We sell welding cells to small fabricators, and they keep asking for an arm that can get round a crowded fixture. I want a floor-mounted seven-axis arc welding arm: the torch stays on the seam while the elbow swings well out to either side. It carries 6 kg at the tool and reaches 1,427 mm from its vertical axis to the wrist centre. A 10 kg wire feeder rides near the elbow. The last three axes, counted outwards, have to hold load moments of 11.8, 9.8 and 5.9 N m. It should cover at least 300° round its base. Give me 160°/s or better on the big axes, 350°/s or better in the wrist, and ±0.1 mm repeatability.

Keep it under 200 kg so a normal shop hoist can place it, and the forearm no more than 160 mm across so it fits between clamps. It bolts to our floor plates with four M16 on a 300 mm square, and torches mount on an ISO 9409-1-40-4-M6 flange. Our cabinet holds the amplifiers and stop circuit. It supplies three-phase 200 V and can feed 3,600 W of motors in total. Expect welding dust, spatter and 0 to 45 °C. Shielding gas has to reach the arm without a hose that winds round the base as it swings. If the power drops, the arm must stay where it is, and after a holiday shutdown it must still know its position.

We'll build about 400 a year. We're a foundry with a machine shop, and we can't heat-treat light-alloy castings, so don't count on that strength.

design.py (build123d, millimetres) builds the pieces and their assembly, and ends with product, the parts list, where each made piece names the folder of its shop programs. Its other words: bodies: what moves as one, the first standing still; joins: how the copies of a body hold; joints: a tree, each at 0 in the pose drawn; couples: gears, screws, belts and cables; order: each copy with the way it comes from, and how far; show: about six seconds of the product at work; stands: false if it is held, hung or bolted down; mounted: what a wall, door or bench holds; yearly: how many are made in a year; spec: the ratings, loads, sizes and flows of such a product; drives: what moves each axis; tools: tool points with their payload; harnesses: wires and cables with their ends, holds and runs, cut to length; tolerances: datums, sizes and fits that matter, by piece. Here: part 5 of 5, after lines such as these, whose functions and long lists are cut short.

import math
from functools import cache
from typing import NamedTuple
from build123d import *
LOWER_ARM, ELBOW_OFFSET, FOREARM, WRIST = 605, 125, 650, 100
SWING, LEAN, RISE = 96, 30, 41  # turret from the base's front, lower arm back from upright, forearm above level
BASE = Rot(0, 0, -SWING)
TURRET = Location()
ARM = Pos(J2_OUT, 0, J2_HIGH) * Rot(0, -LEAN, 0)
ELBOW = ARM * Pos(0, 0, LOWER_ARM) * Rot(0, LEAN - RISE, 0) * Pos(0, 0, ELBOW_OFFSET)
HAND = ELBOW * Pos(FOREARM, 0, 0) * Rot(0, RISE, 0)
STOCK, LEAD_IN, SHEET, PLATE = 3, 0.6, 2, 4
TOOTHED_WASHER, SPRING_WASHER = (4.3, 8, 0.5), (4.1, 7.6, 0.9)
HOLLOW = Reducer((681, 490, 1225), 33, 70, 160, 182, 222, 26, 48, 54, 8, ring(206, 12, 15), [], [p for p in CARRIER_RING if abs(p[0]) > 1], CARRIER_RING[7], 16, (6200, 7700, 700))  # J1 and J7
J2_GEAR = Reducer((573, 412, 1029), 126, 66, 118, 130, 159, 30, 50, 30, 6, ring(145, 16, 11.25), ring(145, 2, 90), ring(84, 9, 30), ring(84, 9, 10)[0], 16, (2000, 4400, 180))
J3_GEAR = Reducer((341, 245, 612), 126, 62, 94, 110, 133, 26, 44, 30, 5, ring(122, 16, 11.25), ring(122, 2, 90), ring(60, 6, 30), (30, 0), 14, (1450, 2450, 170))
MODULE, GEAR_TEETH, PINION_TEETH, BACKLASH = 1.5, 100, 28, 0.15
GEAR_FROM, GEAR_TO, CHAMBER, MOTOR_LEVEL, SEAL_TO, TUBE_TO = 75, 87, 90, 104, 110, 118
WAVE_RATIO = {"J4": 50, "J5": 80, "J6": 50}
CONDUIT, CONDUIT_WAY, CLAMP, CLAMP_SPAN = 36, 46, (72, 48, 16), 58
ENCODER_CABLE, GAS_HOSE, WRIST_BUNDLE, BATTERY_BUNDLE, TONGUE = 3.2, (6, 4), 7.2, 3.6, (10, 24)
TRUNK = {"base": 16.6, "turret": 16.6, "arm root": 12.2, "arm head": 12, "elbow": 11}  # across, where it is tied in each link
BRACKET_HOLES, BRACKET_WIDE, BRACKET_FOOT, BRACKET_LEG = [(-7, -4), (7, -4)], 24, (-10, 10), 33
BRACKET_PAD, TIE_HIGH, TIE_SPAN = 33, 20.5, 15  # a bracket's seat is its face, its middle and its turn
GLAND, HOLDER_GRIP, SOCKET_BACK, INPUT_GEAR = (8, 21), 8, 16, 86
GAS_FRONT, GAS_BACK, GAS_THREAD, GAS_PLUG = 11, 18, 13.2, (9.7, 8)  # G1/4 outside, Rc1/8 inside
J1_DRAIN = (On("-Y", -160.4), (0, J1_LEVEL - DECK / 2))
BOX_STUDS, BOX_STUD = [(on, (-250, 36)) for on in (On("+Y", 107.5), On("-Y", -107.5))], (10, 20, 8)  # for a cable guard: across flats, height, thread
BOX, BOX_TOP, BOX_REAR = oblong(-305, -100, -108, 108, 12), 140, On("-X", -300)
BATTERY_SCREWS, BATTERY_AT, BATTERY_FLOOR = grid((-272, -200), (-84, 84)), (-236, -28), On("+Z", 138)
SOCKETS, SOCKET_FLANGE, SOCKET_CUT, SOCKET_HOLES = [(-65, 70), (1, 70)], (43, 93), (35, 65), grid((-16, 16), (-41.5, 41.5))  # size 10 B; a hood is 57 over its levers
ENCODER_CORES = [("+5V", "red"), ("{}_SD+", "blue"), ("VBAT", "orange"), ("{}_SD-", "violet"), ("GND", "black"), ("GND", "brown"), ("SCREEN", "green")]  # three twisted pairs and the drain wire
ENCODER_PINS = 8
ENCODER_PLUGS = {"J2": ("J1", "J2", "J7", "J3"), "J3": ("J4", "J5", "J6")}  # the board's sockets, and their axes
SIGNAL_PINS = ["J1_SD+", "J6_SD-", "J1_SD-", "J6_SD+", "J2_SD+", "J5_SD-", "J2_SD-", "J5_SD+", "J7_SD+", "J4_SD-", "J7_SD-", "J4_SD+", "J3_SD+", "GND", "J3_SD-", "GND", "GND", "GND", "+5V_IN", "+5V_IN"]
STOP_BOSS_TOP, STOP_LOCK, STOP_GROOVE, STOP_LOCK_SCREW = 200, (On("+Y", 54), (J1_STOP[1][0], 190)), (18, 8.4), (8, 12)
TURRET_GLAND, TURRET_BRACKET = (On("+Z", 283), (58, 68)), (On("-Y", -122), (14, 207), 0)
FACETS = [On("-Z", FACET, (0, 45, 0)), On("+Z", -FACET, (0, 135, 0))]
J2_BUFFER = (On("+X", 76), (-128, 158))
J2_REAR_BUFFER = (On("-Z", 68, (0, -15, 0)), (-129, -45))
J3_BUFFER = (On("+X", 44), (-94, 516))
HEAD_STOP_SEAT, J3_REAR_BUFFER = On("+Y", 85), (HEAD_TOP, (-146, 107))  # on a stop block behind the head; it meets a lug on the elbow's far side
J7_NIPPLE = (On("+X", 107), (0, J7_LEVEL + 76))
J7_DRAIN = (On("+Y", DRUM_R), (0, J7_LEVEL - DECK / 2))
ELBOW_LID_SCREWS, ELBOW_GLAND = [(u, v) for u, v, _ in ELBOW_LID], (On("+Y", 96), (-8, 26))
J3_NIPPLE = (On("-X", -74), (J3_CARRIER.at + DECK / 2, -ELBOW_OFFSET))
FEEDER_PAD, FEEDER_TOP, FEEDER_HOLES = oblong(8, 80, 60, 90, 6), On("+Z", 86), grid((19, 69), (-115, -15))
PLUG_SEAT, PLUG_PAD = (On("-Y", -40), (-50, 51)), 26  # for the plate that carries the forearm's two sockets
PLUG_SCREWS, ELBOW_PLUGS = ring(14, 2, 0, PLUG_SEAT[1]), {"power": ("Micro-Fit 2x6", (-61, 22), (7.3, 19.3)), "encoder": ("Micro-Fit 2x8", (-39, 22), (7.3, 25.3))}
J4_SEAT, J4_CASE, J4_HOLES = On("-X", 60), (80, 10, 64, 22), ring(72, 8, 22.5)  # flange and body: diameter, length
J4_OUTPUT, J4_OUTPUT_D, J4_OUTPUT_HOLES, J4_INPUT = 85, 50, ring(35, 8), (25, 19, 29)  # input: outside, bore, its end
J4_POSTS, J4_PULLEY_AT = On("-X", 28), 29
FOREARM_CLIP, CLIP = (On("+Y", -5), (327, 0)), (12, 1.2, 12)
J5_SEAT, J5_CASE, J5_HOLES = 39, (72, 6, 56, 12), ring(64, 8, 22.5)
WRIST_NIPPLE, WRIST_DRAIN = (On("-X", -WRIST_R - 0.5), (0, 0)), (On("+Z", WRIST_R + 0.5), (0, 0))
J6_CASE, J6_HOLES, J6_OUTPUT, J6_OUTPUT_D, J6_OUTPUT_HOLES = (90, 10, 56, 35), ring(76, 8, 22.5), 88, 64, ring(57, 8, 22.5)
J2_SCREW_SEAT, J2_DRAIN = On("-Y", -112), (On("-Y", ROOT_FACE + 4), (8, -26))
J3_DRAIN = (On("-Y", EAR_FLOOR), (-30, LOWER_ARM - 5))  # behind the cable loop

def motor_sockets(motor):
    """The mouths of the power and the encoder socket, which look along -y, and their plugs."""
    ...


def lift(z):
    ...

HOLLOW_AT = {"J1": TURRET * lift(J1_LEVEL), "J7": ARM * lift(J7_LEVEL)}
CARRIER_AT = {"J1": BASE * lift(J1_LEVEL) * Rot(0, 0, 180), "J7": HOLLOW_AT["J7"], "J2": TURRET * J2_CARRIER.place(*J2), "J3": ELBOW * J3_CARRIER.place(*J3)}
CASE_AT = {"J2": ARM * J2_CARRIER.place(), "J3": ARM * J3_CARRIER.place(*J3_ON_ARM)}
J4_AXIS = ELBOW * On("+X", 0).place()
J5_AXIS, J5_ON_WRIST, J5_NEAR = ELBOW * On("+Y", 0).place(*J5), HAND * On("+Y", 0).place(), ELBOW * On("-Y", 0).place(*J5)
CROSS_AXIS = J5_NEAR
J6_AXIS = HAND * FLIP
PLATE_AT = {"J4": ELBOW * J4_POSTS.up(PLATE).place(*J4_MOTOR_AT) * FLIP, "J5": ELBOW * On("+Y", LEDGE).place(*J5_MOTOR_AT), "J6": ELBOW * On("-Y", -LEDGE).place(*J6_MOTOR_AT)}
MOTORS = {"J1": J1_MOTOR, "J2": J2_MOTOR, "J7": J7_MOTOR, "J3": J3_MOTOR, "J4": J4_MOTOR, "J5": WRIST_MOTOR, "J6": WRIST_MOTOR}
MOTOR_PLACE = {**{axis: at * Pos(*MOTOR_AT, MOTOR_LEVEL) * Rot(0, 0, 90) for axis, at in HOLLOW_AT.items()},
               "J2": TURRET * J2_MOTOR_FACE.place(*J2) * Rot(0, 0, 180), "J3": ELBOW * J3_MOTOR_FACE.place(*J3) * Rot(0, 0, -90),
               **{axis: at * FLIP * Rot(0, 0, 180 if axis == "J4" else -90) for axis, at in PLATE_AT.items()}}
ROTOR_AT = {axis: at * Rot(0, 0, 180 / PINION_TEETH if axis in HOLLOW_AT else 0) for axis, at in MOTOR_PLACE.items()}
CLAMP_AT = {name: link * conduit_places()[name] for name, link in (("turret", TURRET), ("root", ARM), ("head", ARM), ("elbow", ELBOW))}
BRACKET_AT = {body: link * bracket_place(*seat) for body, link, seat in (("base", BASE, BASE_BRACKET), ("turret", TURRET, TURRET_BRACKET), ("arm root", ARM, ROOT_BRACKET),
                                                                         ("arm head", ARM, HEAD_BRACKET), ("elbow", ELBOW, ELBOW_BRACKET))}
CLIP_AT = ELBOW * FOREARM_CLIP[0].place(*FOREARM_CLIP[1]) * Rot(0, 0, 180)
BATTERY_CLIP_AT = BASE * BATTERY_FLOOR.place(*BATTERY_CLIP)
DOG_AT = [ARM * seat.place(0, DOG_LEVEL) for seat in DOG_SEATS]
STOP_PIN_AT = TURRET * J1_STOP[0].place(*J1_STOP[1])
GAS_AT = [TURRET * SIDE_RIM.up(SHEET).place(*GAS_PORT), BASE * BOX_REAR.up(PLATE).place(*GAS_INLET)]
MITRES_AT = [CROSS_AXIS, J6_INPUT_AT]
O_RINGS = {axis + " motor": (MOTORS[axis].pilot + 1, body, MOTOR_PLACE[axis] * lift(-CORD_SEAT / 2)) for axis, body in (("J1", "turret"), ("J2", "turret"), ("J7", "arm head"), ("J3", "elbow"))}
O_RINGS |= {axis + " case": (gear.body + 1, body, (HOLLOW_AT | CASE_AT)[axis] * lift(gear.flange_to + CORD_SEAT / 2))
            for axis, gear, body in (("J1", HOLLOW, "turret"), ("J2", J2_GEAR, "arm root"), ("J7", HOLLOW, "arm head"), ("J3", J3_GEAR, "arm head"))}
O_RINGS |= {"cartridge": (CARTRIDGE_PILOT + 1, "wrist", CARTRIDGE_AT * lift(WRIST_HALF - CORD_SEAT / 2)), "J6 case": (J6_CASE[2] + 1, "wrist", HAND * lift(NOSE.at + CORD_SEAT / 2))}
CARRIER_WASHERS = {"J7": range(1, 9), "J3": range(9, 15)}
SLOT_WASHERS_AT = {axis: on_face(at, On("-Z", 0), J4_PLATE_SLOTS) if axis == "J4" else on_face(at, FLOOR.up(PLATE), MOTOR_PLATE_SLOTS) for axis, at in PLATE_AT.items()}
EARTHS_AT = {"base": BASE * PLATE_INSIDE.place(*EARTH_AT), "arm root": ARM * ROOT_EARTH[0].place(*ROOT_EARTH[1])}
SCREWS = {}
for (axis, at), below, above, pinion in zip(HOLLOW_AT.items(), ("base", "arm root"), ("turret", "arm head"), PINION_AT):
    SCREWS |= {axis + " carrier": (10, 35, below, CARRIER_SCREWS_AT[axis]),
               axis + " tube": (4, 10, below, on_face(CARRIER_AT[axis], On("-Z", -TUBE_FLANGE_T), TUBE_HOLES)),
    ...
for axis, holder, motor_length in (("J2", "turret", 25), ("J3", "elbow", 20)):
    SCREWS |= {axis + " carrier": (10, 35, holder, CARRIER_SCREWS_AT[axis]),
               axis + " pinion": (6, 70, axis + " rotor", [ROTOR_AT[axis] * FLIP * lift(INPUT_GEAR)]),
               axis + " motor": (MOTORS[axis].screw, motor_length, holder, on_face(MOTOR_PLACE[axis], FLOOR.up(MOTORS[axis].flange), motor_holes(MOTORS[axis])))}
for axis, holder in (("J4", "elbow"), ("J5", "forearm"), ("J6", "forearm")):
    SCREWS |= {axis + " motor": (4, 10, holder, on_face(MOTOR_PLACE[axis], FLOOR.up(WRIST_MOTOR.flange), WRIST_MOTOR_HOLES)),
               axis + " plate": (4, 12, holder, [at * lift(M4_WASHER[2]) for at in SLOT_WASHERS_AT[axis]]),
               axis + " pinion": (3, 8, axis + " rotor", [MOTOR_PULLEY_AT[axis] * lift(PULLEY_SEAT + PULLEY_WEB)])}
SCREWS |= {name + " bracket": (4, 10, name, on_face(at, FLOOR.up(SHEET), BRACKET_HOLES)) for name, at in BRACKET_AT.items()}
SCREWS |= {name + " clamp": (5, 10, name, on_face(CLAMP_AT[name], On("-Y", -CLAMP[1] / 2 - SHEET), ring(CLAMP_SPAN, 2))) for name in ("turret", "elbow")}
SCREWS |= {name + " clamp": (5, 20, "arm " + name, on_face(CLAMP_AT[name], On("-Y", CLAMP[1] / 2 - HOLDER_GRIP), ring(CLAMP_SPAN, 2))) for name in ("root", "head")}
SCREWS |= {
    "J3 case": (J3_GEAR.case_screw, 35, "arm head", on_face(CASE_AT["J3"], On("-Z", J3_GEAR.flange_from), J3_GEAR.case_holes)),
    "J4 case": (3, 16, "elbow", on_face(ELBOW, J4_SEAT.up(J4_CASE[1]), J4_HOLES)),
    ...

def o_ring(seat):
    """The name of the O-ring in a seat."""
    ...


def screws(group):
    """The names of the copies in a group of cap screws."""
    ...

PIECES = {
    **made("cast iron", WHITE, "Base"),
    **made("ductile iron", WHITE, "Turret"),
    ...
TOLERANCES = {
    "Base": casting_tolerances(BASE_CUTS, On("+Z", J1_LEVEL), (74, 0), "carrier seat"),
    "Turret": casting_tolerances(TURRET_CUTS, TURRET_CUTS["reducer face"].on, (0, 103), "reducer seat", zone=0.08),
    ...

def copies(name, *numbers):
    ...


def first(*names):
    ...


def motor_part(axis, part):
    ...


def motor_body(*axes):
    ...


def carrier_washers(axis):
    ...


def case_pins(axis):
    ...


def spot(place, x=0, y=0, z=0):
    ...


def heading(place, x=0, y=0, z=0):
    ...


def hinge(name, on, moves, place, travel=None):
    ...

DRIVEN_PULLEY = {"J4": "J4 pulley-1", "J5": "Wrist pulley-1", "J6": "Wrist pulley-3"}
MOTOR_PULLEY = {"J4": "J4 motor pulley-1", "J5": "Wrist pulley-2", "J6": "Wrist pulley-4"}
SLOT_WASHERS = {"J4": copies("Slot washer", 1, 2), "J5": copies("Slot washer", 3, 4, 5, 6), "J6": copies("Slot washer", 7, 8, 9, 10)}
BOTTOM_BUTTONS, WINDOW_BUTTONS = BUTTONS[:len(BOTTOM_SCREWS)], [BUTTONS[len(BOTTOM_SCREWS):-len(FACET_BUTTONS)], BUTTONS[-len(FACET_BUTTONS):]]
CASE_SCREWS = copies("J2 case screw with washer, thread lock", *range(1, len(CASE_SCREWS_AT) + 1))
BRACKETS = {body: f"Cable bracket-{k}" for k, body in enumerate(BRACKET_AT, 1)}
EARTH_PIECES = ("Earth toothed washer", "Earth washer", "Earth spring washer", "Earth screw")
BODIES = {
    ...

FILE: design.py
    "J6 input": ["J6 wave generator-1", "Mitre gear-2", "Mitre key-2", "Shim ring-3", "Set screw, thread lock-4"],
}
for group, (_, _, body, _) in SCREWS.items():
    BODIES[body] += screws(group)
for body, bracket in BRACKETS.items():
    BODIES[body].append(bracket)
for seat, (_, body, _) in O_RINGS.items():
    BODIES[body].append(o_ring(seat))
BODIES["arm root"] += CASE_SCREWS + case_pins("J2")
BODIES["arm head"] += case_pins("J3")
for axis, washers in SLOT_WASHERS.items():
    BODIES[SCREWS[axis + " plate"][2]] += washers

# Ranges count from the pose as drawn. About -y, a positive turn lifts the arm.
# Urethane stops lie 1 to 3 degrees past both ends of J1, J2, J7 and J3. The wrist's ends are the controller's.
BEND = RISE - LEAN
JOINTS = [
    hinge("J1", "base", "turret", HOLLOW_AT["J1"] * lift(35), [-170 - SWING, 170 - SWING]),
    hinge("J2", "turret", "arm root", CASE_AT["J2"] * lift(33), [-145 - LEAN, 70 - LEAN]),
    hinge("J7", "arm root", "arm head", HOLLOW_AT["J7"] * lift(35), [-90, 90]),
    hinge("J3", "arm head", "elbow", CASE_AT["J3"] * lift(31), [-76 - BEND, 79 - BEND]),
    hinge("J4", "elbow", "forearm", J4_AXIS * lift(J4_OUTPUT - 10), [-180, 180]),
    hinge("J5", "forearm", "wrist", J5_NEAR, [-50 + RISE, 230 + RISE]),
    hinge("J6", "wrist", "flange", J6_AXIS * lift(J6_OUTPUT - 14), [-360, 360]),
    hinge("J1 input", "turret", "J1 input", HOLLOW_AT["J1"] * lift(CHAMBER + 5)),
    hinge("J7 input", "arm head", "J7 input", HOLLOW_AT["J7"] * lift(CHAMBER + 5)),
    hinge("J4 input", "elbow", "J4 input", J4_AXIS * lift(J4_SEAT.at - 7)),
    hinge("J5 input", "forearm", "J5 input", J5_NEAR * lift(-J5_SEAT - 3)),
    hinge("J6 input", "wrist", "J6 input", J6_AXIS * lift(40)),
    hinge("cross shaft", "wrist", "cross shaft", CROSS_AXIS * lift(33)),
    *(hinge(axis + " rotor", SCREWS[axis + " motor"][2], axis + " rotor", MOTOR_PLACE[axis] * lift(motor.stator / 2)) for axis, motor in MOTORS.items()),
]
COUPLES = [
    *({"follows": axis + " input", "drive": axis, "ratio": HOLLOW.ratio, "between": [f"Hollow reducer input-{k}", f"Hollow reducer carrier-{k}"], "unit": True} for k, axis in enumerate(HOLLOW_AT, 1)),
    *({"follows": axis + " rotor", "drive": axis + " input", "ratio": -GEAR_TEETH / PINION_TEETH, "between": [f"Motor pinion-{k}", f"Centre gear-{k}"]} for k, axis in enumerate(HOLLOW_AT, 1)),
    {"follows": "J2 rotor", "drive": "J2", "ratio": J2_GEAR.ratio, "between": ["J2 reducer input-1", "J2 reducer case-1"], "unit": True},
    {"follows": "J3 rotor", "drive": "J3", "ratio": -J3_GEAR.ratio, "between": ["J3 reducer input-1", "J3 reducer carrier-1"], "unit": True},
    *({"follows": axis + " input", "drive": axis, "ratio": -WAVE_RATIO[axis], "between": [axis + " wave generator-1", axis + " reducer output-1"], "unit": True} for axis in PLATE_AT),
    # Bending J5 also turns the J6 train, and the controller makes up for it with J6's motor; the couples hold for J5 at rest
    {"follows": "cross shaft", "drive": "J6 input", "ratio": -1, "between": copies("Mitre gear", 1, 2)},
    *({"follows": axis + " rotor", "drive": driven, "between": [MOTOR_PULLEY[axis], DRIVEN_PULLEY[axis]], "belt": axis + " belt-1"}
      for axis, driven in (("J4", "J4 input"), ("J5", "J5 input"), ("J6", "cross shaft"))),
]
# Rated: the motor's torque through the gearing, less its losses, and no more than the reducer bears.
# Stretched out with 6 kg, J2 holds 430 N m, and 500 with the 10 kg feeder on the elbow. Its motor gives 625 N m there without end, and its reducer bears 573 at welding speeds.
# The main motors are rated at 2000 rpm and wound for 0.63 N m/A: at the 4410 rpm of a short fast move they turn against 170 V of their 200.
# J4's belt brings 0.63 N m to its reducer, which takes 0.25 to turn; that leaves 19 N m.
DRIVES = [{"joint": axis, "by": [motor_part(axis, "stator"), motor_part(axis, "rotor")], "rated": rated, "peak": peak, "speed": speed, "brake": True, **({"with": "J5"} if axis == "J6" else {})}
          for axis, rated, peak, speed in (("J1", 380, 1100, 210), ("J2", 570, 1020, 210), ("J7", 290, 870, 180), ("J3", 245, 610, 210), ("J4", 16, 34, 420), ("J5", 15, 29, 420), ("J6", 11, 32, 620))]


# ================================================================ order of assembly
def put(names, place=None, travel=0, **way):
    names = [names] if isinstance(names, str) else names
    return {"put": names, **({"from": heading(place, **(way or {"z": 1})), "travel": travel} if place is not None else {})}


def tighten(group, travel=0):
    _, length, _, places = SCREWS[group]
    return put(screws(group), places[0], travel or length + 4)


def in_turn(step):
    """Copies that stand all round a link go in one by one."""
    return [step | {"put": [name]} for name in step["put"]]


def close(cover, what=None, travel=30):
    """A cover, and then its screws."""
    return [put(what or cover, SCREWS[cover][3][0], travel), tighten(cover)]


def aside(name, *steps):
    return {"group": name, "steps": list(steps)}


def bearing(name, k=1):
    return [f"{name} bearing outer ring-{k}", f"{name} bearing inner ring-{k}"]


def whole_motor(axis):
    return put(motor_body(axis) + [motor_part(axis, "rotor")])


def fit_main_motor(axis, k, gear):
    rotor = ROTOR_AT[axis]
    washer = [put(f"Pinion washer-{k}", rotor, 10, z=-1)] if axis in HOLLOW_AT else []
    return [aside(axis + " motor", whole_motor(axis), put(f"Shaft key-{k}", rotor, 10, x=1), put(gear, rotor, 30, z=-1), *washer, tighten(axis + " pinion")),
            put(o_ring(axis + " motor"), rotor, 80), put(f"@{axis} motor", rotor, 210), tighten(axis + " motor")]


def fit_hollow_reducer(axis, k):
    at = HOLLOW_AT[axis]
    return [put(f"Tube lip seal-{k}", at, 110, z=-1), put(f"Wave washer-{k}", at, 110, z=-1), put(o_ring(axis + " case"), at, 50, z=-1),
            aside(axis + " reducer", put([f"Hollow reducer {part}-{k}" for part in ("case", "carrier", "input")]),
                  aside(axis + " gear", put(f"Centre gear-{k}"), put(bearing("Gear", k), at, 20)), put(f"@{axis} gear", at, 20), tighten(axis + " gear", 35),
                  put(f"Cable tube-{k}", at, 130, z=-1), tighten(axis + " tube"), put(f"Tube liner-{k}", at, 140), put(f"Liner circlip-{k}", at, 12, z=-1)),
            put(f"@{axis} reducer", at, 120, z=-1), tighten(axis + " case")]


def coaxial_reducer(axis):
    return first(axis + " reducer case", axis + " reducer carrier")

def fit_coaxial_drive(axis, k):
    """The carrier's screws go in through the motor's seat, and the motor closes it."""
    washers = [put(carrier_washers(axis), CARRIER_AT[axis], 30, z=-1)] if axis in CARRIER_WASHERS else []
    return [*washers, tighten(axis + " carrier"), *fit_main_motor(axis, k, axis + " reducer input-1")]


def wrist_motor_on_plate(axis, plate):
    return aside(axis + " motor", whole_motor(axis), put(plate, PLATE_AT[axis], 20), tighten(axis + " motor"), put(MOTOR_PULLEY[axis], PLATE_AT[axis], 15), tighten(axis + " pinion"))


def fit_belt(axis):
    belt = {"put": [axis + " belt-1"], "in_place": "wound"}  # the endless belt is slipped over its pulleys while the motor is still loose
    return [belt, put(SLOT_WASHERS[axis], SLOT_WASHERS_AT[axis][0], 140), tighten(axis + " plate", 140)]


def fit_mitre_gear(k):
    at = MITRES_AT[k - 1]
    return [put(f"Shim ring-{k + 1}", at, 20, z=-1), put(f"Mitre key-{k}", at, 10, x=1), put(f"Mitre gear-{k}", at, 20, z=-1), put(f"Set screw, thread lock-{k + 2}", at, 10, x=1)]


def fit_gas_port(k):
    at = GAS_AT[k - 1]
    return [put(f"Gas port-{k}", at, 25), put(f"Gas port nut-{k}", at, 25, z=-1), put(f"Gas plug-{k}", at, 15)]


def fit_bracket(body, travel):
    return [put(BRACKETS[body], BRACKET_AT[body], travel), tighten(body + " bracket")]


def fit_earth(k, body, travel):
    return [put(f"{name}-{k}", EARTHS_AT[body], travel) for name in EARTH_PIECES]


def fitting(name, link, seat, travel=15):
    return put(name, link * seat[0].place(), travel)


# The base is built up on an open stand, which leaves its underside free. The finished robot is lifted only in its transport pose: J1 and J7 at zero, the lower arm 10 degrees
# forward, the forearm level. Two slings of 1690 go to the turret's eye bolts, and one of 750 to the elbow's, 810 above the centre of gravity; they bear 41, 87 and 56 kg, and it hangs upright.
ORDER = [
    put("Base-1"), put("J1 dust seal-1", BASE, 30), put("Diamond pin-1", BASE, 120), fitting("Drain plug-3", BASE, J1_DRAIN), *(fitting(f"Guard stud-{k}", BASE, seat) for k, seat in enumerate(BOX_STUDS, 1)),
    *fit_bracket("base", 50),
    aside("turret", put("Turret-1"), *fit_hollow_reducer("J1", 1),
          put(copies("Grease nipple", 1, 2), TURRET, 130), put("Cable gland-1", TURRET, 15), *fit_bracket("turret", 50)),
    put("@turret", TURRET, 130), tighten("J1 carrier"), *fit_main_motor("J1", 1, "Motor pinion-1"),
    put("Diamond pin-3", CARRIER_AT["J2"], 160), put(coaxial_reducer("J2"), CARRIER_AT["J2"], 160), *fit_coaxial_drive("J2", 3),
    aside("stop pin", put("Stop pin-1"), put("Stop sleeve-1", STOP_PIN_AT, 30), put("Stop washer-1", STOP_PIN_AT, 10), tighten("stop pin")),
    put("@stop pin", TURRET, 135), fitting("Stop set screw, thread lock-1", TURRET, STOP_LOCK),
    aside("lower arm", put("Arm root-1"), put("J7 dust seal-1", ARM, 20), put(o_ring("J2 case"), ARM, 200, y=1), fitting("Drain plug-1", ARM, J2_DRAIN), fitting("Stop buffer-1", ARM, J2_BUFFER),
          fitting("Drain plug-4", ARM, J7_DRAIN), fitting("Large stop buffer-1", ARM, J2_REAR_BUFFER, 180), put(case_pins("J2"), ARM, 220, y=1), put("Diamond pin-2", ARM, 25),
          *fit_bracket("arm root", 100), put("Stop dowel-1", ARM, 25), put("Stop block-1", ARM, 20), tighten("J7 stop"), put("Stop buffer-2", ARM, 15, x=1), put("Stop buffer-3", ARM, 15, x=-1),
          aside("head", put("Arm head-1"), *fit_hollow_reducer("J7", 2), put("Stop dog-1", DOG_AT[0], 20), tighten("front dog"), put("Stop dog-2", DOG_AT[1], 20), tighten("rear dog"),
                fitting("Grease nipple-3", ARM, J7_NIPPLE), fitting("Drain plug-2", ARM, J3_DRAIN), fitting("Stop buffer-4", ARM, J3_BUFFER),
                put("Stop dowel-2", ARM, 60, y=1), put("Stop block-2", ARM, 20, y=1), tighten("J3 stop"), fitting("Stop buffer-5", ARM, J3_REAR_BUFFER),
                put(case_pins("J3"), ARM, 220, y=1), *fit_bracket("arm head", 105)),
          put("@head", ARM, 60), put(carrier_washers("J7"), ARM, 100, z=-1), tighten("J7 carrier", 135), *fit_main_motor("J7", 2, "Motor pinion-2"), *close("Head top cover-1")),
    put("@lower arm", ARM, 40, y=-1), put(CASE_SCREWS, ARM, 110, y=-1),
    put(o_ring("J3 case"), ARM, 200, y=1), put(coaxial_reducer("J3"), ARM, 200, y=1), tighten("J3 case"),
    aside("elbow", put("Elbow housing-1"), put("Carrier dowel-1", CARRIER_AT["J3"], 160), fitting("Grease nipple-4", ELBOW, J3_NIPPLE), fitting("Cable gland-2", ELBOW, ELBOW_GLAND),
          aside("J4 reducer", put(first("J4 reducer case", "J4 reducer output", "J4 wave generator")), put("J4 pulley-1", J4_AXIS, 25, z=-1),
                put("Set screw, thread lock-1", J4_AXIS, 10, x=1), put("Set screw, thread lock-2", J4_AXIS, 10, y=1)),
          put("@J4 reducer", J4_AXIS, 180, z=-1), tighten("J4 case"), wrist_motor_on_plate("J4", "J4 motor plate-1"), put("@J4 motor", J4_AXIS, 140, z=-1), *fit_belt("J4"),
          put("J4 guard tube-1", J4_AXIS, 140), put(bearing("J4"), J4_AXIS, 30), put("J4 lip seal-1", J4_AXIS, 20), put("J4 shaft-1", J4_AXIS, 85), tighten("J4 shaft"),
          put("Forearm sleeve-1", J4_AXIS, 20), tighten("sleeve"), put("Forearm dowel-1", J4_AXIS, 20), *fit_bracket("elbow", 95),
          {"put": ["Plug plate-1"], "path": [spot(Rot(0, -RISE, 0), *move) for move in ((0, -4, 0), (32, 0, 0), (0, -125, 0))]}, tighten("Plug plate-1"), tighten("nose plug"), tighten("feeder plugs")),
    put("@elbow", ELBOW, 60, y=1), *fit_coaxial_drive("J3", 4),
    aside("forearm", put("Forearm-1"), aside("wrist body", put("Wrist body-1"), fitting("Grease nipple-5", HAND, WRIST_NIPPLE), fitting("Drain plug-5", HAND, WRIST_DRAIN)),
          put("@wrist body", ELBOW, 100, z=-1),
          put(first("J5 reducer case", "J5 reducer output", "J5 wave generator"), J5_AXIS, 40), tighten("J5 case"), tighten("J5 output"), put(bearing("J5"), J5_NEAR, 25),
          aside("cartridge", put("Bevel cartridge-1"), put("Cross shaft lip seal-1", CROSS_AXIS, 20, z=-1),  # a fitting sleeve covers the key seat while the shaft passes the lip
                aside("cross shaft", put("Cross shaft-1"), put(bearing("Shaft", 2), CROSS_AXIS, 20), put("Shim ring-1", CROSS_AXIS, 15), put(DRIVEN_PULLEY["J6"], CROSS_AXIS, 15), tighten("J6 pulley")),
                put("@cross shaft", CROSS_AXIS, 45), put(bearing("Shaft", 1), CROSS_AXIS, 25, z=-1),  # pressed on by its inner ring, until 0.02 to 0.05 of end play is left
                *fit_mitre_gear(1)),
          put(o_ring("cartridge"), CROSS_AXIS, 30), put("@cartridge", CROSS_AXIS, 55), tighten("cartridge"),
          aside("J6 reducer", put(first("J6 reducer case", "J6 reducer output", "J6 wave generator")), *fit_mitre_gear(2)), put(o_ring("J6 case"), J6_AXIS, 15),
          put("@J6 reducer", J6_AXIS, 80), tighten("J6 case"), put("Tool flange-1", J6_AXIS, 15), tighten("flange"), put(DRIVEN_PULLEY["J5"], J5_AXIS, 15), tighten("J5 pulley")),
    put("@forearm", J4_AXIS, 20), *in_turn(tighten("forearm")), tighten("sleeve plug"),
    aside("connector plate", put("Connector plate-1"), put(copies("Board standoff", 1, 2, 3, 4), BASE, 15, x=-1), put("Power socket-1", BASE, 25, x=-1), put("Signal socket-1", BASE, 25, x=-1),
          tighten("sockets"), *fit_gas_port(2), *close("Encoder board-1"), *fit_earth(1, "base", 15)),
    *fit_earth(2, "arm root", 90),
    *close("Encoder battery-1"), *close("Connector plate-1", "@connector plate"), put("Battery lead clip-1", BASE, 35), tighten("battery clip", 45),
    put("Cable clip-1", CLIP_AT, 65), tighten("clip", 75),
    wrist_motor_on_plate("J5", "Wrist motor plate-1"), put("@J5 motor", PLATE_AT["J5"], 110), *fit_belt("J5"),
    wrist_motor_on_plate("J6", "Wrist motor plate-2"), put("@J6 motor", PLATE_AT["J6"], 110), *fit_belt("J6"),
    put("Conduit holder-1", ARM, 55, y=-1), tighten("root clamp"), put("Conduit holder-2", ARM, 55, y=-1), tighten("head clamp"),
    aside("turret side cover", put("Turret side cover-1"), put("Conduit clamp-1", TURRET, 10, y=1), tighten("turret clamp"), *fit_gas_port(1)),
    *close("Turret side cover-1", "@turret side cover", 55),
    aside("elbow side cover", put("Elbow side cover-1"), put("Conduit clamp-2", ELBOW, 10, y=1), tighten("elbow clamp")),
    *close("Elbow side cover-1", "@elbow side cover", 55),
    *(step for cover in (*first("Turret cover", "Blanking plate", "Root side cover", "Head side cover", "Elbow rear cover"), *copies("Root window cover", 1, 2), *copies("Forearm cover", 1, 2))
      for step in close(cover)),
    put(copies("Hexagon screw", 1, 2), TURRET, 25), *(put(names, ARM * facet.place(), 15) for names, facet in zip(WINDOW_BUTTONS, FACETS)),
    *close("Battery lid-1"),
    put("Base bottom cover-1", BASE, 20, z=-1), put(BOTTOM_BUTTONS, BASE, 15, z=-1),
    *in_turn(put(copies("Anchor washer", 1, 2, 3, 4), BASE, 15)), *in_turn(put(copies("Anchor bolt", 1, 2, 3, 4), BASE, 60)),
]


# ================================================================ wiring
# The controller stands in a cabinet of its own, with the stop circuit that cuts the amplifiers and lets the brakes fall in. Its cables end at the base's sockets.
# Power socket:  200 V from seven servo amplifiers, U V W and earth to each motor; three times the current below for a second.
#                24 V from seven brake outputs, a pair to each brake: 0.7 A on the main axes, 0.3 A in the wrist.
# Earth:         each motor earths its link; the base and the arm root, which carry none, have earth wires of their own.
# Signal socket: 5 V, 0.5 A and one RS-485 pair for each encoder, by way of the encoder board and a screened cable of twisted pairs to each.
# Screens:       each drain wire has a pin of its own, to the encoder's case at one end, and through the board's four standoffs to the earthed plate at the other.
# Battery:       3.6 V, under 1 mA, through the same board and cables; it keeps the encoders' turn counts.
# Gas:           a hose leads the shielding gas from the connector plate through J1 to the turret's port.
# The trunk is tied to a bracket in each link; the conduit clamps hold only the loops' sleeves. Between the ties its fine-stranded wires lie loose and greased.
# Under the base's deck it lies in one flat turn round J1, free to wind and roll, so that the turret's 170 degrees spread over a metre.
# The ties are closed with the axis in the middle of its range. The forearm's harness unplugs in the elbow, for a change of forearm or J4 belt.
MOTOR_AMPS = {"J1": 6, "J2": 9.8, "J7": 4.9, "J3": 3.8, "J4": 1.6, "J5": 1.1, "J6": 1.1}
ARM_AXES, FOREARM_AXES = list(MOTORS)[:5], list(MOTORS)[5:]


def led(link, *points):
    return [spot(link, *p) for p in points]


def covered(cover, *via):
    return {"via": list(via), "cover": cover}


def motor_end(axis, which):
    place, (mouth, plug) = MOTOR_PLACE[axis], motor_sockets(MOTORS[axis])[which]
    return {"on": motor_part(axis, "brake" if which == "power" else which), "by": plug, "at": spot(place, *mouth), "out": heading(place, y=-1), "row": heading(place, z=1),
            "fitted_in_place": axis in CASE_AT, **({"after": f"@{axis} motor", "keyed": "by length: J6's branch does not reach J5's motor"} if axis in FOREARM_AXES else {})}


def inline_end(which, way, other):
    """One half of a plug pair in the plate behind the elbow's rear cover."""
    plug, centre, _ = ELBOW_PLUGS[which]
    return {"on": "Plug plate-1", "by": plug, "at": spot(ELBOW * PLUG_SEAT[0].place(*centre)), "out": heading(ELBOW, y=way), "row": heading(ELBOW, z=1), "mates": f"{other}.elbow {which}"}


def gas_end(k):
    return {"on": f"Gas port-{k}", "by": "fitting", "at": spot(GAS_AT[k - 1], z=-GAS_BACK), "out": heading(GAS_AT[k - 1], z=-1)}


def socket_end(name, centre):
    return {"on": "Connector plate-1", "drawn": name, "by": "heavy-duty 44", "at": spot(BASE, BOX_REAR.at - PLATE + SOCKET_BACK, *centre), "out": heading(BASE, x=1), "row": [0, 0, 1], "amps": 10}


def bracket_tie(body):
    """The trunk crosses the bracket's leg on both sides of J1, and runs along it in the arm."""
    place = BRACKET_AT[body]
    return {"tie": BRACKETS[body], "at": spot(place, 0, BRACKET_FOOT[1] + TRUNK[body] / 2, TIE_HIGH), "along": heading(place, x=1) if body in ("base", "turret") else heading(place, z=1)}


def battery_plug(x, way, **more):
    """One of the two plugs that lie on the pocket's floor beside the battery."""
    return {"by": "JST SM 2", "body": "base", "at": spot(BASE, x, 44, BOX_TOP + 3.4), "out": heading(BASE, y=way), "row": heading(BASE, x=1), **more}


def grip(name, place):
    return {"by": name, "at": spot(place), "along": heading(place, z=1)}


def motor_wires(axis, start, end):
    """Start and end are a plug, and the motor's place among those that share it."""
    size, brake = ("AWG22", 0.3) if axis in PLATE_AT else ("AWG16" if axis == "J2" else "AWG18", 0.7)
    cores = [*((phase, f"{size} PTFE flex {colour}", MOTOR_AMPS[axis]) for phase, colour in (("U", "red"), ("V", "white"), ("W", "black"))),
             ("PE", size + " PTFE flex green-yellow", 0), ("BRAKE+", "AWG24 PTFE flex yellow", brake), ("BRAKE-", "AWG24 PTFE flex blue", brake)]
    return [[net if net == "PE" else f"{axis}_{net}", *(f"{plug}.{len(cores) * k + pin}" for plug, k in (start, end)), wire, amps] for pin, (net, wire, amps) in enumerate(cores, 1)]


def encoder_cable(axis, start, end):
    return {"kind": "3x2x0.08 screened twisted pair robot cable", "d": ENCODER_CABLE, "from": start[0], "to": end[0],
            "cores": [[net.format(axis), *(str(ENCODER_PINS * k + pin) for _, k in (start, end)), colour, 0.07 * (net != "SCREEN")] for pin, (net, colour) in enumerate(ENCODER_CORES, 1)]}


def arm_plug(axis, which):
    """Where the arm's harness ends for a motor."""
    return ("elbow " + which, FOREARM_AXES.index(axis)) if axis in FOREARM_AXES else (f"{axis} {which}", 0)


# At the ends of travel the loops outside J2 and J3 bend to an inner radius of 45, too tight for corrugated conduit. Their wires lie loose in a highly flexible sleeve:
# black polyurethane, 0.5 thick, which a spring wire in its wall keeps round down to an inner radius of one diameter.
LOOP_SLEEVE = f"sleeve {CONDUIT - 1}"
ARM_HARNESS = {
    "name": "Arm", "after": "Encoder battery-1",
    "ends": {"power": socket_end("Power socket-1", SOCKETS[0]),
             "earth": {"on": "Earth toothed washer-1", "by": "ring M4", "at": spot(EARTHS_AT["base"], z=TOOTHED_WASHER[2]), "out": heading(BASE, y=-1), "row": heading(BASE, x=1)},
             "root earth": {"on": "Earth toothed washer-2", "by": "ring M4", "at": spot(EARTHS_AT["arm root"], z=TOOTHED_WASHER[2]), "out": heading(ARM, x=1), "row": heading(ARM, y=-1)},
             **{"board " + socket: {"board": "Encoder board-1", "ref": socket} for socket in ENCODER_PLUGS},
             **{f"{axis} {which}": motor_end(axis, which) for axis in ARM_AXES for which in ("power", "encoder")},
             **{"elbow " + which: inline_end(which, -1, "Forearm") for which in ("power", "encoder")}, "gas out": gas_end(1), "gas in": gas_end(2)},
    "holds": {**{body: bracket_tie(body) for body in BRACKETS},
              "J2 below": grip("Conduit clamp-1", CLAMP_AT["turret"]), "J2 above": grip("Conduit holder-1", CLAMP_AT["root"]),
              "J3 below": grip("Conduit holder-2", CLAMP_AT["head"]), "J3 above": grip("Conduit clamp-2", CLAMP_AT["elbow"]),
              "J2 gland": grip("Cable gland-1", TURRET * TURRET_GLAND[0].up(7).place(*TURRET_GLAND[1])), "J3 gland": grip("Cable gland-2", ELBOW * ELBOW_GLAND[0].up(7).place(*ELBOW_GLAND[1]))},
    "runs": [covered("braid", "power", 255, *led(BASE, (-215, -45, 70), (-150, -38, 28)), "base"),
             ["power", 145, *led(BASE, (-262, -50, 50), (-284, -10, 26)), "earth"],
             covered("ties", "board J2", 270, "base"),
             covered("ties", "board J3", 260, "base"),
             ["gas in", 265, "base"],
             ["base", 1050, *led(BASE, (-20, -108, 20), (70, -85, 17), (108, 0, 16), (70, 80, 16), (-10, 98, 16), (-68, 55, 16), (-58, 5, 16), (-22, -8, 22), (0, 0, 70)),
              *led(TURRET, (0, 0, 200), (-6, -22, 250), (-32, -76, 246), (-32, -128, 224)), "turret"],
             ["turret", 275, *led(TURRET, (56, -122, 224), (48, -96, 256), (-10, -100, 264), (-52, -112, 254)), "gas out"],
             covered("braid", "turret", 350, *led(TURRET, (52, -115, 220), (55, -40, 225), (35, 40, 235), (-40, 58, 246)), "J1 power"),
             ["turret", 345, *led(TURRET, (52, -115, 226), (52, -40, 235), (30, 35, 250), (-40, 46, 262)), "J1 encoder"],
             covered("sleeve", "turret", 305, *led(TURRET, (56, -115, 214), (66, -30, 214), (62, 45, 222)), "J2 gland"),
             covered("sleeve", "J2 gland", 140, "J2 power"),
             ["J2 gland", 160, "J2 encoder"],
             covered("braid", "turret", 82, "J2 below"),
             covered(LOOP_SLEEVE, "J2 below", 358, *led(TURRET, (125, -144, 410)), "J2 above"),
             ["J2 above", 70, "arm root"],
             ["arm root", 370, *led(ARM, (-3, -55, 200), (0, -18, 204), (0, 0, 245), (0, 0, 366), (-2, -14, 404)), "arm head"],
             ["arm head", 90, "J3 below"],
             ["arm root", 105, *led(ARM, (-14, -82, 208), (-34, -84, 206), (-55, -100, 198)), "root earth"],
             covered("braid", "arm head", 250, *led(ARM, (-14, -92, 408), (-34, -72, 412), (-34, -10, 432), (-38, 48, 438)), "J7 power"),
             ["arm head", 250, *led(ARM, (-14, -96, 424), (-28, -70, 444), (-24, -15, 452), (-40, 36, 463)), "J7 encoder"],
             covered(LOOP_SLEEVE, "J3 below", 257, *led(ARM, (-24, -119, 520), (-24, -121, 620)), "J3 above"),
             ["J3 above", 75, "elbow"],
             covered("sleeve", "elbow", 205, *led(ELBOW, (30, -40, 30), (0, 0, 36), (-8, 55, 29)), "J3 gland"),
             covered("sleeve", "J3 gland", 185, *led(ELBOW, (-24, 142, 12), (-70, 132, -30), (-70, 110, -56)), "J3 power"),
             ["J3 gland", 185, *led(ELBOW, (-22, 146, 16), (-66, 150, -30)), "J3 encoder"],
             covered("braid", "elbow", 195, *led(ELBOW, (32, -46, 14), (-14, -14, -30), (-42, 24, -32)), "J4 power"),
             ["elbow", 215, *led(ELBOW, (30, -46, 14), (-36, -15, -32), (-66, 22, -34)), "J4 encoder"],
             covered("braid", "elbow", 165, *led(ELBOW, (24, -50, 32), (-10, -78, 38), (-48, -76, 30)), "elbow power"),
             covered("ties", "elbow", 135, *led(ELBOW, (24, -48, 24), (2, -62, 22), (-20, -74, 22)), "elbow encoder")],
    "wires": [wire for k, axis in enumerate(MOTORS) for wire in motor_wires(axis, ("power", k), arm_plug(axis, "power"))]
    + [["PE", "power.43", "earth.1", "1.5 mm2 green-yellow"], ["PE", "power.44", "root earth.1", "AWG18 PTFE flex green-yellow"]],  # 43 and 44 are the insert's two earth screws
    "cables": [encoder_cable(axis, ("board " + socket, k), arm_plug(axis, "encoder")) for socket, axes in ENCODER_PLUGS.items() for k, axis in enumerate(axes)]
    + [{"kind": "PU hose {}x{}".format(*GAS_HOSE), "d": GAS_HOSE[0], "from": "gas in", "to": "gas out"}],
}
FOREARM_HARNESS = {
    "name": "Forearm", "after": "Encoder battery-1",
    "ends": {**{"elbow " + which: inline_end(which, 1, "Arm") | {"fitted_in_place": True} for which in ("power", "encoder")},
             **{f"{axis} {which}": motor_end(axis, which) for axis in FOREARM_AXES for which in ("power", "encoder")}},
    "holds": {"tongue": {"tie": "J4 motor plate-1", "at": spot(ELBOW, J4_POSTS.at - PLATE - TONGUE[1] + 9), "along": heading(ELBOW, x=1)},
              "forearm": {"by": "Cable clip-1", "at": spot(CLIP_AT, 0, CLIP[2], CLIP[1] + WRIST_BUNDLE / 2), "along": heading(ELBOW, x=1)}},
    "runs": [["elbow power", 100, "tongue"],
             ["elbow encoder", 80, "tongue"],
             ["tongue", 338, *led(ELBOW, (90, 0, 0), (220, 0, -4)), "forearm"],
             covered("ties", "forearm", 155, *led(ELBOW, (368, -8, 25), (404, -12, 25), (428, -15, -5)), "J5 power"),
             ["forearm", 160, *led(ELBOW, (368, -4, 24), (404, -6, 25), (428, -20, -4)), "J5 encoder"],
             ["forearm", 62, "J6 power"],
             ["forearm", 76, "J6 encoder"]],
    "wires": [wire for axis in FOREARM_AXES for wire in motor_wires(axis, arm_plug(axis, "power"), (axis + " power", 0))],
    "cables": [encoder_cable(axis, arm_plug(axis, "encoder"), (axis + " encoder", 0)) for axis in FOREARM_AXES],
}
SIGNAL_LEAD = {
    "name": "Signal lead", "after": "@connector plate",
    "ends": {"signal": socket_end("Signal socket-1", SOCKETS[1]), "board": {"board": "Encoder board-1", "ref": "J1"}},
    "runs": [covered("twisted", "signal", 100, *led(BASE, (-250, 26, 77)), "board")],
    "wires": [[net, f"signal.{pin}", f"board.{pin}", "AWG26 PTFE " + {"+": "blue", "-": "violet", "D": "black", "N": "red"}[net[-1]], 0.25] for pin, net in enumerate(SIGNAL_PINS, 1)],
}
# Both battery sockets of the board are brought up into the pocket: the fresh pack goes onto the spare plug before the old one comes off, with only the lid open.
BATTERY_EXTENSION = {
    "name": "Battery extension", "after": "Encoder battery-1",
    "ends": {"board J4": {"board": "Encoder board-1", "ref": "J4", "keyed": "not needed: the two sockets are alike in the circuit"}, "board J5": {"board": "Encoder board-1", "ref": "J5"},
             "pack": battery_plug(-210, -1, mates="Battery lead.plug"), "spare": battery_plug(-222, -1, on="Base-1")},
    "holds": {"clip": {"by": "Battery lead clip-1", "at": spot(BATTERY_CLIP_AT, 0, CLIP[2], CLIP[1] + BATTERY_BUNDLE / 2), "along": heading(BASE, x=1)}},
    "runs": [["board J4", 150, *led(BASE, (-250, 40, 104), (-252, 50, 134), (-267, 30, 147)), "clip"],
             ["board J5", 185, *led(BASE, (-240, 40, 84), (-248, 52, 134), (-267, 32, 150)), "clip"],
             ["clip", 60, "pack"],
             ["clip", 46, "spare"]],
    "wires": [[net, f"board J{k + 3}.{pin}", f"{plug}.{pin}", "AWG24 " + colour, 0.001]
              for k, plug in enumerate(("pack", "spare"), 1) for pin, (net, colour) in enumerate(((f"CELL{k}", "red"), ("GND", "black")), 1)],
}
BATTERY_LEAD = {
    "name": "Battery lead", "after": "Encoder battery-1",
    "ends": {"battery": {"on": "Encoder battery-1", "by": "lead", "at": spot(BASE * BATTERY_FLOOR.place(*BATTERY_AT), 0, 25, 14), "out": heading(BASE, y=1), "row": heading(BASE, x=1), "pitch": 2},
             "plug": battery_plug(-210, 1, mates="Battery extension.pack")},
    "runs": [covered("twisted", "battery", 110, *led(BASE, (-238, 40, 157), (-232, 72, 155), (-214, 72, 150)), "plug")],
    "wires": [["CELL1", "battery.1", "plug.1", "AWG24 red", 0.001], ["GND", "battery.2", "plug.2", "AWG24 black", 0.001]],
}
HARNESSES = [ARM_HARNESS, FOREARM_HARNESS, SIGNAL_LEAD, BATTERY_EXTENSION, BATTERY_LEAD]
product = {
    "name": "Seven-axis arc welding robot arm, 6 kg payload, 1427 mm reach",
    "yearly": 400,
    "pieces": PIECES,
    "tolerances": TOLERANCES,
    "bodies": BODIES,
    "joins": [
        *([f"Tube lip seal-{k}", housing, "press"] for k, housing in enumerate(first("Turret", "Arm head"), 1)),
        *([f"Gear bearing inner ring-{k}", f"Centre gear-{k}", "press"] for k in (1, 2)),
        *([name, "Elbow housing-1", "press"] for name in first("J4 lip seal", "J4 bearing outer ring")),
        ["J5 bearing outer ring-1", "Forearm-1", "press"], ["Cross shaft lip seal-1", "Bevel cartridge-1", "press"],
        *([name, "Cross shaft-1", "press"] for name in copies("Shaft bearing inner ring", 1, 2)),
        *([f"Diamond pin-{k}", housing, "press"] for k, housing in enumerate(first("Base", "Arm root", "Turret"), 1)),
        ["Carrier dowel-1", "Elbow housing-1", "press"], ["Forearm dowel-1", "Forearm sleeve-1", "press"],
        *([name, link, "press"] for k, (axis, link) in enumerate((("J2", "Arm root-1"), ("J3", "Arm head-1")), 1) for name in (*case_pins(axis), f"Stop dowel-{k}")),
        ["J1 dust seal-1", "Base-1", "press"], ["J7 dust seal-1", "Arm root-1", "press"],  # they grip by their 3% of stretch
        *([name, "Connector plate-1", "press"] for name in copies("Board standoff", 1, 2, 3, 4)),  # self-clinching
    ],
    "joints": JOINTS,
    "couples": COUPLES,
    "drives": DRIVES,
    "tools": [{"on": "Tool flange-1", "at": spot(HAND, z=-WRIST), "payload_kg": 6}],
    "harnesses": HARNESSES,
    "order": ORDER,
    "show": [
        {"move": {"J1": -45, "J2": -55, "J3": -10, "J5": 65}, "seconds": 1.4},
        {"move": {"J1": 10, "J2": -65, "J3": 5, "J4": 35, "J5": 80, "J6": 120}, "seconds": 1.4, "steady": True},
        {"move": {"J1": 45, "J2": -60, "J7": -50, "J3": -5, "J4": 60, "J5": 100, "J6": 240}, "seconds": 1},
        {"move": {"J1": -35, "J7": 50, "J4": -60, "J6": -140}, "seconds": 1.4},
        {"move": {"J1": 0, "J2": 0, "J7": 0, "J3": 0, "J4": 0, "J5": 0, "J6": 0}, "seconds": 1.2},
    ],
    "stands": False,
    "mounted": ["Base-1", *copies("Anchor bolt", 1, 2, 3, 4)],
    "spec": {"grams": 178000, "volts": 200, "watts": 3600, "celsius": [0, 45], "mates": [["Base-1", "holes 300"], ["Tool flange-1", "PCD 40"]],
             "loads": [{"on": "Elbow housing-1", "newtons": 98, "way": [0, 0, -1], "at": spot(ELBOW * FEEDER_TOP.place(44, -65))},
                       *({"joint": axis, "newton_metres": moment} for axis, moment in (("J4", 11.8), ("J5", 9.8), ("J6", 5.9)))]},
}
